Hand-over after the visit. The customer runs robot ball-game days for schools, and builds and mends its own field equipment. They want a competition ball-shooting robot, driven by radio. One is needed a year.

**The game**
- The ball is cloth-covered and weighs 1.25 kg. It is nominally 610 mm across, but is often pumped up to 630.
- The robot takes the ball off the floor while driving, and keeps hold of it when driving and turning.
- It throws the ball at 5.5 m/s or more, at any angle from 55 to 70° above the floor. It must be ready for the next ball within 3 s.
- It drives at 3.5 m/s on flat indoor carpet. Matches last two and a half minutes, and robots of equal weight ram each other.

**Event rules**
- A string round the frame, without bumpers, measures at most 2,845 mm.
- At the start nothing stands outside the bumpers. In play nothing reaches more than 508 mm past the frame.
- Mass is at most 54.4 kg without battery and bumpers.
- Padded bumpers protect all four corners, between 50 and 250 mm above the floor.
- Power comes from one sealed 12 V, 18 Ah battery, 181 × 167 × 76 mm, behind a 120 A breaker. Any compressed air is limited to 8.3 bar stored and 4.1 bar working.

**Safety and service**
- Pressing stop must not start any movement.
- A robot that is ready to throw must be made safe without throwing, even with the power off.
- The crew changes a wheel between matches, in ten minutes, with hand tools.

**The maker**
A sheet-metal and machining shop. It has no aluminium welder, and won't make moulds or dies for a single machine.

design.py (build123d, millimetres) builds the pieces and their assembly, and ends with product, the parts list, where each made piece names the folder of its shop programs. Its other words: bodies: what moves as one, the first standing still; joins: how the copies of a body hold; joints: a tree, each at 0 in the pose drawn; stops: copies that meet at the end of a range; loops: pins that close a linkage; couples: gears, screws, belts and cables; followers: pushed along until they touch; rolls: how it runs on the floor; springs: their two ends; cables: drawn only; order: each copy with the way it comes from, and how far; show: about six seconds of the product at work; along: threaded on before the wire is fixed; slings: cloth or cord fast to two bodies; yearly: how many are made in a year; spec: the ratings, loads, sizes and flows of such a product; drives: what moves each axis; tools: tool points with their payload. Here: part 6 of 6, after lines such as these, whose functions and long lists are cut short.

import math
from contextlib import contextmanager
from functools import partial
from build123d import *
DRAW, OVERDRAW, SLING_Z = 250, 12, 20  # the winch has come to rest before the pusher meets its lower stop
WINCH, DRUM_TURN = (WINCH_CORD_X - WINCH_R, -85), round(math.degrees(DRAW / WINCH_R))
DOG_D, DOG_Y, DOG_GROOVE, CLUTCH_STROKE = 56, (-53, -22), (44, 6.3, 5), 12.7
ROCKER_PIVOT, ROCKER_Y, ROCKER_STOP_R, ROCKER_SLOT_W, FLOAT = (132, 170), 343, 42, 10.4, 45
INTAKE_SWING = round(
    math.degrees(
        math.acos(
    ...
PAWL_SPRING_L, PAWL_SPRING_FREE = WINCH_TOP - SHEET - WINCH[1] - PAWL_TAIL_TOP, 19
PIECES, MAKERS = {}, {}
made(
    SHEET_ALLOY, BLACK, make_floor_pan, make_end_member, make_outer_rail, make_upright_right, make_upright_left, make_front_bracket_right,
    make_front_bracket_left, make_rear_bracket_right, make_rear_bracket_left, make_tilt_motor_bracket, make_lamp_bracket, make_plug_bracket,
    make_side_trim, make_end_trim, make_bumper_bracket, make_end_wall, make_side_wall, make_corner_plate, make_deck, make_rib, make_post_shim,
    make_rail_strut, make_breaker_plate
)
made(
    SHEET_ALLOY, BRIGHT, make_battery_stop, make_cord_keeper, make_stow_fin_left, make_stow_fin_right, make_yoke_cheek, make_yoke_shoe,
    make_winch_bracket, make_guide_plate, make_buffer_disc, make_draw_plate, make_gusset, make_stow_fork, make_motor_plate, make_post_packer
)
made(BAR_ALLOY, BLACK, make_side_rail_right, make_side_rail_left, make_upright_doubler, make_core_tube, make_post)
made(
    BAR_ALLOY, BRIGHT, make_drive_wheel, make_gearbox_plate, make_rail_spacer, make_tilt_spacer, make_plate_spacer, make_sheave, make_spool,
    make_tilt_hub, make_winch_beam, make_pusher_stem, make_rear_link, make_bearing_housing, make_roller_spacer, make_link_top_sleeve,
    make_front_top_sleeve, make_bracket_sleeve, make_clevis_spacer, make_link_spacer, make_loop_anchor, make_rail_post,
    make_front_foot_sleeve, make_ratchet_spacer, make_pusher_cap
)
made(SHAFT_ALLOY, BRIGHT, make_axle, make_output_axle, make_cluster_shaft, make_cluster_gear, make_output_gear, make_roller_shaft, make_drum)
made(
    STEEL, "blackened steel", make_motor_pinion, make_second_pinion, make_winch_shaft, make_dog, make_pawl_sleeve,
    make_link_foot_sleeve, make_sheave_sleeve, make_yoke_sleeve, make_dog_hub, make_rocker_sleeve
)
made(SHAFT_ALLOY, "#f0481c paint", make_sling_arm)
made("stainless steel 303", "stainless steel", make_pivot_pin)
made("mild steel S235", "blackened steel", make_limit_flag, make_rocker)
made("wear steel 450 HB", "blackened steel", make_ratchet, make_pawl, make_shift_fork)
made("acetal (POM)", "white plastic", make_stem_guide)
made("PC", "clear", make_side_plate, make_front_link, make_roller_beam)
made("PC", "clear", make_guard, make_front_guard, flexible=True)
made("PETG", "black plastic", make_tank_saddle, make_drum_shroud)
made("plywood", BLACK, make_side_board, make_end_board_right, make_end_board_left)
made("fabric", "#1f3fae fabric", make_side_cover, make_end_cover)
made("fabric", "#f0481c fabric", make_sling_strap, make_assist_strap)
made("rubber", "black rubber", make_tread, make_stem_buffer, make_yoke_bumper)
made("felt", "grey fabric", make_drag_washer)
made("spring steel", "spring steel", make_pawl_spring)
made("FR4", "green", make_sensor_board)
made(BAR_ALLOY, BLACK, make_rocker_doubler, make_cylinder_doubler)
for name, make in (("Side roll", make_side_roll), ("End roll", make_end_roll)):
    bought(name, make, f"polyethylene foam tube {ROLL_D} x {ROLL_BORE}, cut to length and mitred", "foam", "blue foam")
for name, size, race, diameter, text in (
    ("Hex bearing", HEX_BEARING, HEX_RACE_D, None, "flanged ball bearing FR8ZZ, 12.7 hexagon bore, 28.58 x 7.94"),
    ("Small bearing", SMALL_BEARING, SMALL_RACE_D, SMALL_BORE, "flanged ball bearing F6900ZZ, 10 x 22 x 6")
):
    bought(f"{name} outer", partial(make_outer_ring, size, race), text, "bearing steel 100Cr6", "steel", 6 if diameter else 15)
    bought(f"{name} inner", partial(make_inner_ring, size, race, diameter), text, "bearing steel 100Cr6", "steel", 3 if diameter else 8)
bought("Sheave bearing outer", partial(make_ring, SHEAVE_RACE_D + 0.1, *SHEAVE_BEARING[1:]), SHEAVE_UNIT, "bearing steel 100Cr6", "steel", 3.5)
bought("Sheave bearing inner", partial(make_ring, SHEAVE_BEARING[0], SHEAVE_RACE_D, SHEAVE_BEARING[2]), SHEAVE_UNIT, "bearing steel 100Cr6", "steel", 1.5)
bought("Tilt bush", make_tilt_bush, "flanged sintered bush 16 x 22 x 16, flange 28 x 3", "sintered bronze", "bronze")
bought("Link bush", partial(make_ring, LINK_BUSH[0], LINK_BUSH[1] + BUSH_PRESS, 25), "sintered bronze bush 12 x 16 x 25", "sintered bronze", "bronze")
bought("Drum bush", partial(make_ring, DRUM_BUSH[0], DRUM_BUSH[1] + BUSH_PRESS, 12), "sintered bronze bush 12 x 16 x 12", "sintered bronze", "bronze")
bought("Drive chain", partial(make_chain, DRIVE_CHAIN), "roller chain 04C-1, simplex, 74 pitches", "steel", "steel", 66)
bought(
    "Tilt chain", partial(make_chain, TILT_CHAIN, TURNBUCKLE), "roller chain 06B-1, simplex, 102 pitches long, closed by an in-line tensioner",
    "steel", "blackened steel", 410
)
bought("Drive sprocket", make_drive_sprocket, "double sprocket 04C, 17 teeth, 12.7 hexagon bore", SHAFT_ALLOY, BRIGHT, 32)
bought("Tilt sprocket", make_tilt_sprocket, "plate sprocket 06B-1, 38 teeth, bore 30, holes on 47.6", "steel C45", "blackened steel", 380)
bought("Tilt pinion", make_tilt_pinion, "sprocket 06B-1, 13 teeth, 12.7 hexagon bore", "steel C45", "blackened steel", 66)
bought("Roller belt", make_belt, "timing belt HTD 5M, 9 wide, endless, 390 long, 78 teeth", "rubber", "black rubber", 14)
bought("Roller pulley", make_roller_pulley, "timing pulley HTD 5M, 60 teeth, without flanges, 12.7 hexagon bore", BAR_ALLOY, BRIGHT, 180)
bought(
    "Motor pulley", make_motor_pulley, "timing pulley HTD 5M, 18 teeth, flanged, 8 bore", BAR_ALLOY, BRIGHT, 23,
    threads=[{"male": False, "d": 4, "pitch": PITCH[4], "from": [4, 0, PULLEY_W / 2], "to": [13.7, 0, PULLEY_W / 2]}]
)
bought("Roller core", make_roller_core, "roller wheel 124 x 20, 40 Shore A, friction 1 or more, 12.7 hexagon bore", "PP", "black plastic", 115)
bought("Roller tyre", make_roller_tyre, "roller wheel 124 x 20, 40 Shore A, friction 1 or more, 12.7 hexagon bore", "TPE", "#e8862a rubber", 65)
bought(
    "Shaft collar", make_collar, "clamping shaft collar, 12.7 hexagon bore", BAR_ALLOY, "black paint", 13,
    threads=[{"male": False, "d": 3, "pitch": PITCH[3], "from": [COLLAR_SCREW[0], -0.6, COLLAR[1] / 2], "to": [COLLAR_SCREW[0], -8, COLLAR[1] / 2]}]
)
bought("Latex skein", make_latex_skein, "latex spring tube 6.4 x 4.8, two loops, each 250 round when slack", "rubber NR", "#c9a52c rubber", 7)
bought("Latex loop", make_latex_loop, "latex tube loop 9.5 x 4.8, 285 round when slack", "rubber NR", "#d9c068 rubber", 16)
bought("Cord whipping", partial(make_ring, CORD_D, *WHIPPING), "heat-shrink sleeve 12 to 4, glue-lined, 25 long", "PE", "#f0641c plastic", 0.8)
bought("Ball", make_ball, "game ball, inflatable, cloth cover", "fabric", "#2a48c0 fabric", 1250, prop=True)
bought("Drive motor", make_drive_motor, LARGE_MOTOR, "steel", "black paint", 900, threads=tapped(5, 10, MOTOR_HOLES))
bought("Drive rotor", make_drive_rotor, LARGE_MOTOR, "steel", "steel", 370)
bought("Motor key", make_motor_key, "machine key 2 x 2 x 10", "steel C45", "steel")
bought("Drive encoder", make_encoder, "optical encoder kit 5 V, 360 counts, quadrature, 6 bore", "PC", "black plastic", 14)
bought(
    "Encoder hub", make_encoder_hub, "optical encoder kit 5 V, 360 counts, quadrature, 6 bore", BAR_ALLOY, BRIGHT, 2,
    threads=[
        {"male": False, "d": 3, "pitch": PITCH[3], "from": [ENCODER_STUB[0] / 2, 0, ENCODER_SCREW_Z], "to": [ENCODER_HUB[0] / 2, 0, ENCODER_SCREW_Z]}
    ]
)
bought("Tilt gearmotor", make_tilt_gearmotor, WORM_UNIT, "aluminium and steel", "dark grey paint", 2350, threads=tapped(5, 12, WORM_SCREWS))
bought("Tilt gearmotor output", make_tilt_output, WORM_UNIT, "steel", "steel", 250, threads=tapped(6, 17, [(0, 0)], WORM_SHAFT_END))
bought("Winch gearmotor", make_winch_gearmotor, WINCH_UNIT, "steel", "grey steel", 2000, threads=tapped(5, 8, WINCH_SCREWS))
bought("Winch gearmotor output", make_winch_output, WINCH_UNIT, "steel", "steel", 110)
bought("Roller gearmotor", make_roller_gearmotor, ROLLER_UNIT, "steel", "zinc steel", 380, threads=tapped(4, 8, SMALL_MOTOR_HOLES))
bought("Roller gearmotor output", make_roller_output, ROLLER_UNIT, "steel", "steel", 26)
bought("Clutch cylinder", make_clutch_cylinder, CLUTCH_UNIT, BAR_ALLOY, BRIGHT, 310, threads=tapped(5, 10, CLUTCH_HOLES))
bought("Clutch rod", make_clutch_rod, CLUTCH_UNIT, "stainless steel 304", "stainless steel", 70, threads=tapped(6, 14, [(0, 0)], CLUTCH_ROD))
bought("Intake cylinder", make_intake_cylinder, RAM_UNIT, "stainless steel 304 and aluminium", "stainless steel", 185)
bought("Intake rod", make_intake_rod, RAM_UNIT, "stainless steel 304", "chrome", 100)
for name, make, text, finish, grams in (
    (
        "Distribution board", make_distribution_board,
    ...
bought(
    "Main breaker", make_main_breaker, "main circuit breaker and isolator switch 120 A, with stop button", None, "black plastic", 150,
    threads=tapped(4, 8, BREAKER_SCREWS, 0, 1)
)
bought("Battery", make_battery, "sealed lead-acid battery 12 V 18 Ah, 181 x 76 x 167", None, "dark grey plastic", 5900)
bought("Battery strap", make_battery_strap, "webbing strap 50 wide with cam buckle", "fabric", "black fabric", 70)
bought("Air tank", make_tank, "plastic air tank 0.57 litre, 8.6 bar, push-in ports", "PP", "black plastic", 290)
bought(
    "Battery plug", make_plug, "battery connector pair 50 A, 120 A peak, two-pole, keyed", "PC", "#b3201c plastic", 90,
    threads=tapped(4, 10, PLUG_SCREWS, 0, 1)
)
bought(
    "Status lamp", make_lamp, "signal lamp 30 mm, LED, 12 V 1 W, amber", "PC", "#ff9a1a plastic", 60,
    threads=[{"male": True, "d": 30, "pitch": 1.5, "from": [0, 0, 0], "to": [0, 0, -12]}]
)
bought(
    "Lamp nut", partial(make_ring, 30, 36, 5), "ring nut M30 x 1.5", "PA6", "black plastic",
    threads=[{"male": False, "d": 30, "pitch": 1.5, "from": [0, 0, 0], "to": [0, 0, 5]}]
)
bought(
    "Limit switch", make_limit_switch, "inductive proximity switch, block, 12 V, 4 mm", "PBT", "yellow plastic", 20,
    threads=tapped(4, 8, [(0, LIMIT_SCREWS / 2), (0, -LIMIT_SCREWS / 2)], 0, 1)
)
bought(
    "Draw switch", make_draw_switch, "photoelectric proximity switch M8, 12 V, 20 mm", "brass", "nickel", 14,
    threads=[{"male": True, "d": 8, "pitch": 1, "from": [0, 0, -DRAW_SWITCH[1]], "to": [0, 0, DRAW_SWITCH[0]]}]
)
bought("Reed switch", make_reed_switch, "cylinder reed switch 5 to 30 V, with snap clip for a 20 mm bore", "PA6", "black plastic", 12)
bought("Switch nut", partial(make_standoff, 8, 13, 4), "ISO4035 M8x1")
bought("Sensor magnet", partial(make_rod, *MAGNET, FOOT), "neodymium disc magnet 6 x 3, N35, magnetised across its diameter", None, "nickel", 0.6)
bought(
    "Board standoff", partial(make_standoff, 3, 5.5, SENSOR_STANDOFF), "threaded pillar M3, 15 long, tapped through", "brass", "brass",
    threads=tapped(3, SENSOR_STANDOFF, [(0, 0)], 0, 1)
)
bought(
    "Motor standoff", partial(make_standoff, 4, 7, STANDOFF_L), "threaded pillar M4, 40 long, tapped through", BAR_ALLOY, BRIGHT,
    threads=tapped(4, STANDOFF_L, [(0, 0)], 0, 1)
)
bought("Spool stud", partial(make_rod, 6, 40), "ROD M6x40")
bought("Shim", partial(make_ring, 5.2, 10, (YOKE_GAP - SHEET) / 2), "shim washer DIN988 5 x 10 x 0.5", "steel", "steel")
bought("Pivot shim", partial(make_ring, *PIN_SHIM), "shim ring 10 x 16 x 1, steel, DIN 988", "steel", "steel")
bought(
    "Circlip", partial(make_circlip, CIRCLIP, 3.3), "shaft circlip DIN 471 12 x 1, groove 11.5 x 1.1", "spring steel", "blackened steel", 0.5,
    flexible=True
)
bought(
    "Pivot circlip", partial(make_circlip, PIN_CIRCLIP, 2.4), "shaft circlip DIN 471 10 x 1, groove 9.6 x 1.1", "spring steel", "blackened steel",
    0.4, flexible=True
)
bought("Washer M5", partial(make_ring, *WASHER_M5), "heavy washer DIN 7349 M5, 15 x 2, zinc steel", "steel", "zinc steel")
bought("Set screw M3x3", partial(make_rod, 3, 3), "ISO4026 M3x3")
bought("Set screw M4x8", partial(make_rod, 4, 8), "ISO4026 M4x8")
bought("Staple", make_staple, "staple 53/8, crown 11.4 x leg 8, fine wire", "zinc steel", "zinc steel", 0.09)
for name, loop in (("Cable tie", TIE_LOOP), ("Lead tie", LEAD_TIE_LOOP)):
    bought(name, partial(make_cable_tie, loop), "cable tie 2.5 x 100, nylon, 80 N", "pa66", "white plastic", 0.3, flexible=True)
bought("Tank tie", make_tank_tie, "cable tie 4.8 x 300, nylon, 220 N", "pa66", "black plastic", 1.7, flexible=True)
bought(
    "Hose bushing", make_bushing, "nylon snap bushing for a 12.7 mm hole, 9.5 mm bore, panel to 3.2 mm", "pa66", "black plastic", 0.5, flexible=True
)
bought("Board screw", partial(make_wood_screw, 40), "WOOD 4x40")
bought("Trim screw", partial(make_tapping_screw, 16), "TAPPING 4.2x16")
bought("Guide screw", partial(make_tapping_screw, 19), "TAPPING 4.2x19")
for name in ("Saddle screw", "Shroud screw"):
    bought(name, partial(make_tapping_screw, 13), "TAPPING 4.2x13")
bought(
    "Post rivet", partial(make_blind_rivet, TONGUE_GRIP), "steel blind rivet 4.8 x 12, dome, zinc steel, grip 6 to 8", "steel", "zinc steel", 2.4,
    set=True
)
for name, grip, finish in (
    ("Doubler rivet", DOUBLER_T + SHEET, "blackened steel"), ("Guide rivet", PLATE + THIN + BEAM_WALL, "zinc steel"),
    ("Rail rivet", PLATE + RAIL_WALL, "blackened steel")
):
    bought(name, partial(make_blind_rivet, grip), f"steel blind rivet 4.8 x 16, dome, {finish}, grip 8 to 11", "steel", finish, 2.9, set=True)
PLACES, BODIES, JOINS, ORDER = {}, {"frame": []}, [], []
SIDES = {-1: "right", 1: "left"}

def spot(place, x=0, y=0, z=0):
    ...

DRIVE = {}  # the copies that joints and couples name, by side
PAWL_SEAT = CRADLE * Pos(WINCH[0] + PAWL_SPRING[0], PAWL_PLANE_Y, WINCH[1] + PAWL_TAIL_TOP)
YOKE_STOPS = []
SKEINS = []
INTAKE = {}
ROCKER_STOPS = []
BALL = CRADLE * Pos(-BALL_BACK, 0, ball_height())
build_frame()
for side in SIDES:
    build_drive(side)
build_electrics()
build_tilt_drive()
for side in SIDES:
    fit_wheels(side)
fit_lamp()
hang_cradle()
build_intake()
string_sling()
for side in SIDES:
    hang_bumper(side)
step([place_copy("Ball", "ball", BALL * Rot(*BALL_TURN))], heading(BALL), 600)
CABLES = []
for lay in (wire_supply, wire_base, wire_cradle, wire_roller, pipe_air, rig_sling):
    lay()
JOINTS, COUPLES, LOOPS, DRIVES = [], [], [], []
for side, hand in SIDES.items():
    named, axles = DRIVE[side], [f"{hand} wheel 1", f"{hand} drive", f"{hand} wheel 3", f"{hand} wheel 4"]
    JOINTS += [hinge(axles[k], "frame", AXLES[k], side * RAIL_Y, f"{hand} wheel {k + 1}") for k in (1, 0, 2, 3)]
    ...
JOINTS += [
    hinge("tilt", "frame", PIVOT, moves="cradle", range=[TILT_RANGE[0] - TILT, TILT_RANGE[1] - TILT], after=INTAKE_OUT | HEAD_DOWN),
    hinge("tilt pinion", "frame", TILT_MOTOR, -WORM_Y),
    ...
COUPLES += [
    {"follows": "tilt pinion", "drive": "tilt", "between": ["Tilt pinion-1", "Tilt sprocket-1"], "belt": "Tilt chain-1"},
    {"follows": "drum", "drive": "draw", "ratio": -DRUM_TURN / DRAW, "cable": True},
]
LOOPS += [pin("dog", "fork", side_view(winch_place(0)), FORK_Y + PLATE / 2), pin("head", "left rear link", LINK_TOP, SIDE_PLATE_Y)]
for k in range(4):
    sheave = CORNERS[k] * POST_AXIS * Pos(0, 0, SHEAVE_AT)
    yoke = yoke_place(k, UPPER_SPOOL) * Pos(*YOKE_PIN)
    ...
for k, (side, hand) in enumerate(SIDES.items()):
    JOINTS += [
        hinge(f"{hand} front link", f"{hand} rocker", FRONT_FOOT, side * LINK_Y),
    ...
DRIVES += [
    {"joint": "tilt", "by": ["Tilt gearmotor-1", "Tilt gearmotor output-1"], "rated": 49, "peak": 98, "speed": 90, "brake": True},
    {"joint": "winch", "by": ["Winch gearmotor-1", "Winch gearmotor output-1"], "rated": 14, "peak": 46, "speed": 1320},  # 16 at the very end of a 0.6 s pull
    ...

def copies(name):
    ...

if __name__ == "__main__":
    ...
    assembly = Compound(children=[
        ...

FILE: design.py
        *copies("Sling arm"),  # Sling arm
        *copies("Pivot pin"),  # Pivot pin
        *copies("Limit flag"),  # Limit flag
        *copies("Rocker"),  # Rocker
        *copies("Ratchet"),  # Ratchet
        *copies("Pawl"),  # Pawl
        *copies("Shift fork"),  # Shift fork
        *copies("Stem guide"),  # Stem guide
        *copies("Side plate"),  # Side plate
        *copies("Front link"),  # Front link
        *copies("Roller beam"),  # Roller beam
        *copies("Guard"),  # Guard
        *copies("Front guard"),  # Front guard
        *copies("Tank saddle"),  # Tank saddle
        *copies("Drum shroud"),  # Drum shroud
        *copies("Side board"),  # Side board
        *copies("End board right"),  # End board right
        *copies("End board left"),  # End board left
        *copies("Side cover"),  # Side cover
        *copies("End cover"),  # End cover
        *copies("Sling strap"),  # Sling strap
        *copies("Assist strap"),  # Assist strap
        *copies("Tread"),  # Tread
        *copies("Stem buffer"),  # Stem buffer
        *copies("Yoke bumper"),  # Yoke bumper
        *copies("Drag washer"),  # Drag washer
        *copies("Pawl spring"),  # Pawl spring
        *copies("Sensor board"),  # Sensor board
        *copies("Rocker doubler"),  # Rocker doubler
        *copies("Cylinder doubler"),  # Cylinder doubler
        *copies("Side roll"),  # Side roll
        *copies("End roll"),  # End roll
        *copies("Hex bearing outer"),  # Hex bearing outer
        *copies("Hex bearing inner"),  # Hex bearing inner
        *copies("Small bearing outer"),  # Small bearing outer
        *copies("Small bearing inner"),  # Small bearing inner
        *copies("Sheave bearing outer"),  # Sheave bearing outer
        *copies("Sheave bearing inner"),  # Sheave bearing inner
        *copies("Tilt bush"),  # Tilt bush
        *copies("Link bush"),  # Link bush
        *copies("Drum bush"),  # Drum bush
        *copies("Drive chain"),  # Drive chain
        *copies("Tilt chain"),  # Tilt chain
        *copies("Drive sprocket"),  # Drive sprocket
        *copies("Tilt sprocket"),  # Tilt sprocket
        *copies("Tilt pinion"),  # Tilt pinion
        *copies("Roller belt"),  # Roller belt
        *copies("Roller pulley"),  # Roller pulley
        *copies("Motor pulley"),  # Motor pulley
        *copies("Roller core"),  # Roller core
        *copies("Roller tyre"),  # Roller tyre
        *copies("Shaft collar"),  # Shaft collar
        *copies("Latex skein"),  # Latex skein
        *copies("Latex loop"),  # Latex loop
        *copies("Cord whipping"),  # Cord whipping
        *copies("Ball"),  # Ball
        *copies("Drive motor"),  # Drive motor
        *copies("Drive rotor"),  # Drive rotor
        *copies("Motor key"),  # Motor key
        *copies("Drive encoder"),  # Drive encoder
        *copies("Encoder hub"),  # Encoder hub
        *copies("Tilt gearmotor"),  # Tilt gearmotor
        *copies("Tilt gearmotor output"),  # Tilt gearmotor output
        *copies("Winch gearmotor"),  # Winch gearmotor
        *copies("Winch gearmotor output"),  # Winch gearmotor output
        *copies("Roller gearmotor"),  # Roller gearmotor
        *copies("Roller gearmotor output"),  # Roller gearmotor output
        *copies("Clutch cylinder"),  # Clutch cylinder
        *copies("Clutch rod"),  # Clutch rod
        *copies("Intake cylinder"),  # Intake cylinder
        *copies("Intake rod"),  # Intake rod
        *copies("Distribution board"),  # Distribution board
        *copies("Motor controller"),  # Motor controller
        *copies("Robot controller"),  # Robot controller
        *copies("Digital breakout"),  # Digital breakout
        *copies("Compressor relay"),  # Compressor relay
        *copies("Storage manifold"),  # Storage manifold
        *copies("Compressor"),  # Compressor
        *copies("Regulator"),  # Regulator
        *copies("Valve island"),  # Valve island
        *copies("Radio converter"),  # Radio converter
        *copies("Radio bridge"),  # Radio bridge
        *copies("Main breaker"),  # Main breaker
        *copies("Battery"),  # Battery
        *copies("Battery strap"),  # Battery strap
        *copies("Air tank"),  # Air tank
        *copies("Battery plug"),  # Battery plug
        *copies("Status lamp"),  # Status lamp
        *copies("Lamp nut"),  # Lamp nut
        *copies("Limit switch"),  # Limit switch
        *copies("Draw switch"),  # Draw switch
        *copies("Reed switch"),  # Reed switch
        *copies("Switch nut"),  # Switch nut
        *copies("Sensor magnet"),  # Sensor magnet
        *copies("Board standoff"),  # Board standoff
        *copies("Motor standoff"),  # Motor standoff
        *copies("Spool stud"),  # Spool stud
        *copies("Shim"),  # Shim
        *copies("Pivot shim"),  # Pivot shim
        *copies("Circlip"),  # Circlip
        *copies("Pivot circlip"),  # Pivot circlip
        *copies("Washer M5"),  # Washer M5
        *copies("Set screw M3x3"),  # Set screw M3x3
        *copies("Set screw M4x8"),  # Set screw M4x8
        *copies("Staple"),  # Staple
        *copies("Cable tie"),  # Cable tie
        *copies("Lead tie"),  # Lead tie
        *copies("Tank tie"),  # Tank tie
        *copies("Hose bushing"),  # Hose bushing
        *copies("Board screw"),  # Board screw
        *copies("Trim screw"),  # Trim screw
        *copies("Guide screw"),  # Guide screw
        *copies("Saddle screw"),  # Saddle screw
        *copies("Shroud screw"),  # Shroud screw
        *copies("Post rivet"),  # Post rivet
        *copies("Doubler rivet"),  # Doubler rivet
        *copies("Guide rivet"),  # Guide rivet
        *copies("Rail rivet"),  # Rail rivet
        *copies("Rivet for 5 mm"),  # Rivet for 5 mm
        *copies("Rivet for 6 mm"),  # Rivet for 6 mm
        *copies("Button screw M6x20"),  # Button screw M6x20
        *copies("Cap screw M6x12"),  # Cap screw M6x12
        *copies("Rivet for 4 mm"),  # Rivet for 4 mm
        *copies("Large washer M6"),  # Large washer M6
        *copies("Button screw M6x12"),  # Button screw M6x12
        *copies("Hexagon bolt M5x110"),  # Hexagon bolt M5x110
        *copies("Cap screw M5x120"),  # Cap screw M5x120
        *copies("Button screw M5x14"),  # Button screw M5x14
        *copies("Lock nut M5"),  # Lock nut M5
        *copies("Cap screw M3x8"),  # Cap screw M3x8
        *copies("Button screw M4x8"),  # Button screw M4x8
        *copies("Button screw M5x55"),  # Button screw M5x55
        *copies("Button screw M5x16"),  # Button screw M5x16
        *copies("Button screw M6x16"),  # Button screw M6x16
        *copies("Rivet for 3.6 mm"),  # Rivet for 3.6 mm
        *copies("Rivet for 4.6 mm"),  # Rivet for 4.6 mm
        *copies("Cap screw M4x10"),  # Cap screw M4x10
        *copies("Lock nut M4"),  # Lock nut M4
        *copies("Button screw M5x10"),  # Button screw M5x10
        *copies("Button screw M5x12"),  # Button screw M5x12
        *copies("Cap screw M4x30"),  # Cap screw M4x30
        *copies("Large washer M4"),  # Large washer M4
        *copies("Cap screw M6x16"),  # Cap screw M6x16
        *copies("Cap screw M5x55"),  # Cap screw M5x55
        *copies("Cap screw M5x50"),  # Cap screw M5x50
        *copies("Button screw M4x25"),  # Button screw M4x25
        *copies("Button screw M5x30"),  # Button screw M5x30
        *copies("Button screw M5x18"),  # Button screw M5x18
        *copies("Button screw M4x30"),  # Button screw M4x30
        *copies("Button screw M8x20"),  # Button screw M8x20
        *copies("Button screw M8x55"),  # Button screw M8x55
        *copies("Rivet for 3.1 mm"),  # Rivet for 3.1 mm
        *copies("Button screw M4x10"),  # Button screw M4x10
        *copies("Rivet for 3.5 mm"),  # Rivet for 3.5 mm
        *copies("Rivet for 3 mm"),  # Rivet for 3 mm
        *copies("Cap screw M4x12"),  # Cap screw M4x12
        *copies("Cap screw M3x10"),  # Cap screw M3x10
        *copies("Button screw M4x16"),  # Button screw M4x16
        *copies("Hexagon bolt M6x16"),  # Hexagon bolt M6x16
        *copies("Button screw M6x40"),  # Button screw M6x40
        *copies("Lock nut M6"),  # Lock nut M6
        *copies("Button screw M6x50"),  # Button screw M6x50
        *copies("Large washer M8"),  # Large washer M8
        *copies("Button screw M8x60"),  # Button screw M8x60
        *copies("Lock nut M8"),  # Lock nut M8
        *copies("Button screw M6x45"),  # Button screw M6x45
        *copies("Button screw M6x35"),  # Button screw M6x35
        *copies("Button screw M4x12"),  # Button screw M4x12
    ])

product = {
    "name": "Competition ball-shooting robot",
    "yearly": 1,
    "pieces": PIECES,
    "bodies": BODIES,
    "joins": JOINS,
    "joints": JOINTS,
    "stops": [
        {"joint": "draw", "at": -OVERDRAW, "between": ["Draw plate-1", "Stem guide-1"]},
        {"joint": "draw", "at": DRAW, "between": ["Stem buffer-1", "Stem guide-1"]},  # the rings give up to 34 more under a shot
        *YOKE_STOPS,
        *[{"joint": "float", "at": end, "between": ROCKER_STOPS[0]} for end in (0, FLOAT)],
        {"joint": "clutch", "at": 0, "between": ["Clutch rod-1", "Clutch cylinder-1"]},
        {"joint": "clutch", "at": CLUTCH_STROKE, "between": ["Clutch rod-1", "Clutch cylinder-1"]},
    ],
    "loops": LOOPS,
    "couples": COUPLES,
    "followers": [{"joint": "pawl", "between": ["Pawl-1", "Ratchet-1"], "toward": 1}],
    "springs": [*SKEINS, {"copy": "Pawl spring-1", "from": ["pawl", spot(PAWL_SEAT)], "to": ["cradle", spot(PAWL_SEAT, z=PAWL_SPRING_L)]}],
    "slings": [[INTAKE[side]["strap"], f"{hand} rear link", "frame"] for side, hand in SIDES.items()],
    "rolls": {
        "along": [1, 0, 0],
        "wheels": [[f"{hand} drive", DRIVE[side]["treads"][1]] for side, hand in SIDES.items()] + [
            [f"{hand} wheel 3", DRIVE[side]["treads"][2]] for side, hand in SIDES.items()
        ]
    },
    "drives": DRIVES,
    "tools": [{"on": "Pusher cap-1", "at": spot(BALL), "payload_kg": 1.25}],
    "cables": CABLES,
    "order": ORDER,
    "show": [
        {"move": {"roll": 400, "intake": INTAKE_SWING, "float": 0, "roller": 720}, "seconds": 1.4},
        {"move": {"tilt": 57, "float": 20, "roller": 1440}, "seconds": 1},  # the head rides on the ball
        {"move": {"tilt": 32, "float": 0}, "seconds": 0.6},
        {"move": {"clutch": CLUTCH_STROKE}, "seconds": 0.2},
        {"move": {"draw": DRAW}, "seconds": 0.25},
        {"move": {"ball": 600}, "seconds": 0.35},
        {"move": {"winch": 720 - DRUM_TURN}, "seconds": 0.2},  # until the jaws line up, and the dog drops in
        {"move": {"clutch": 0}, "seconds": 0.1},
        {"move": {"winch": 720, "draw": 0}, "seconds": 1},
        {"move": {"tilt": 0, "ball": 0}, "seconds": 0.7},
        {"move": {"intake": 0, "float": 0, "roll": 0}, "seconds": 1},
    ],
    "spec": {"grams": 63000, "volts": 12, "loads": [{"joint": "winch", "newton_metres": 16}]},
}
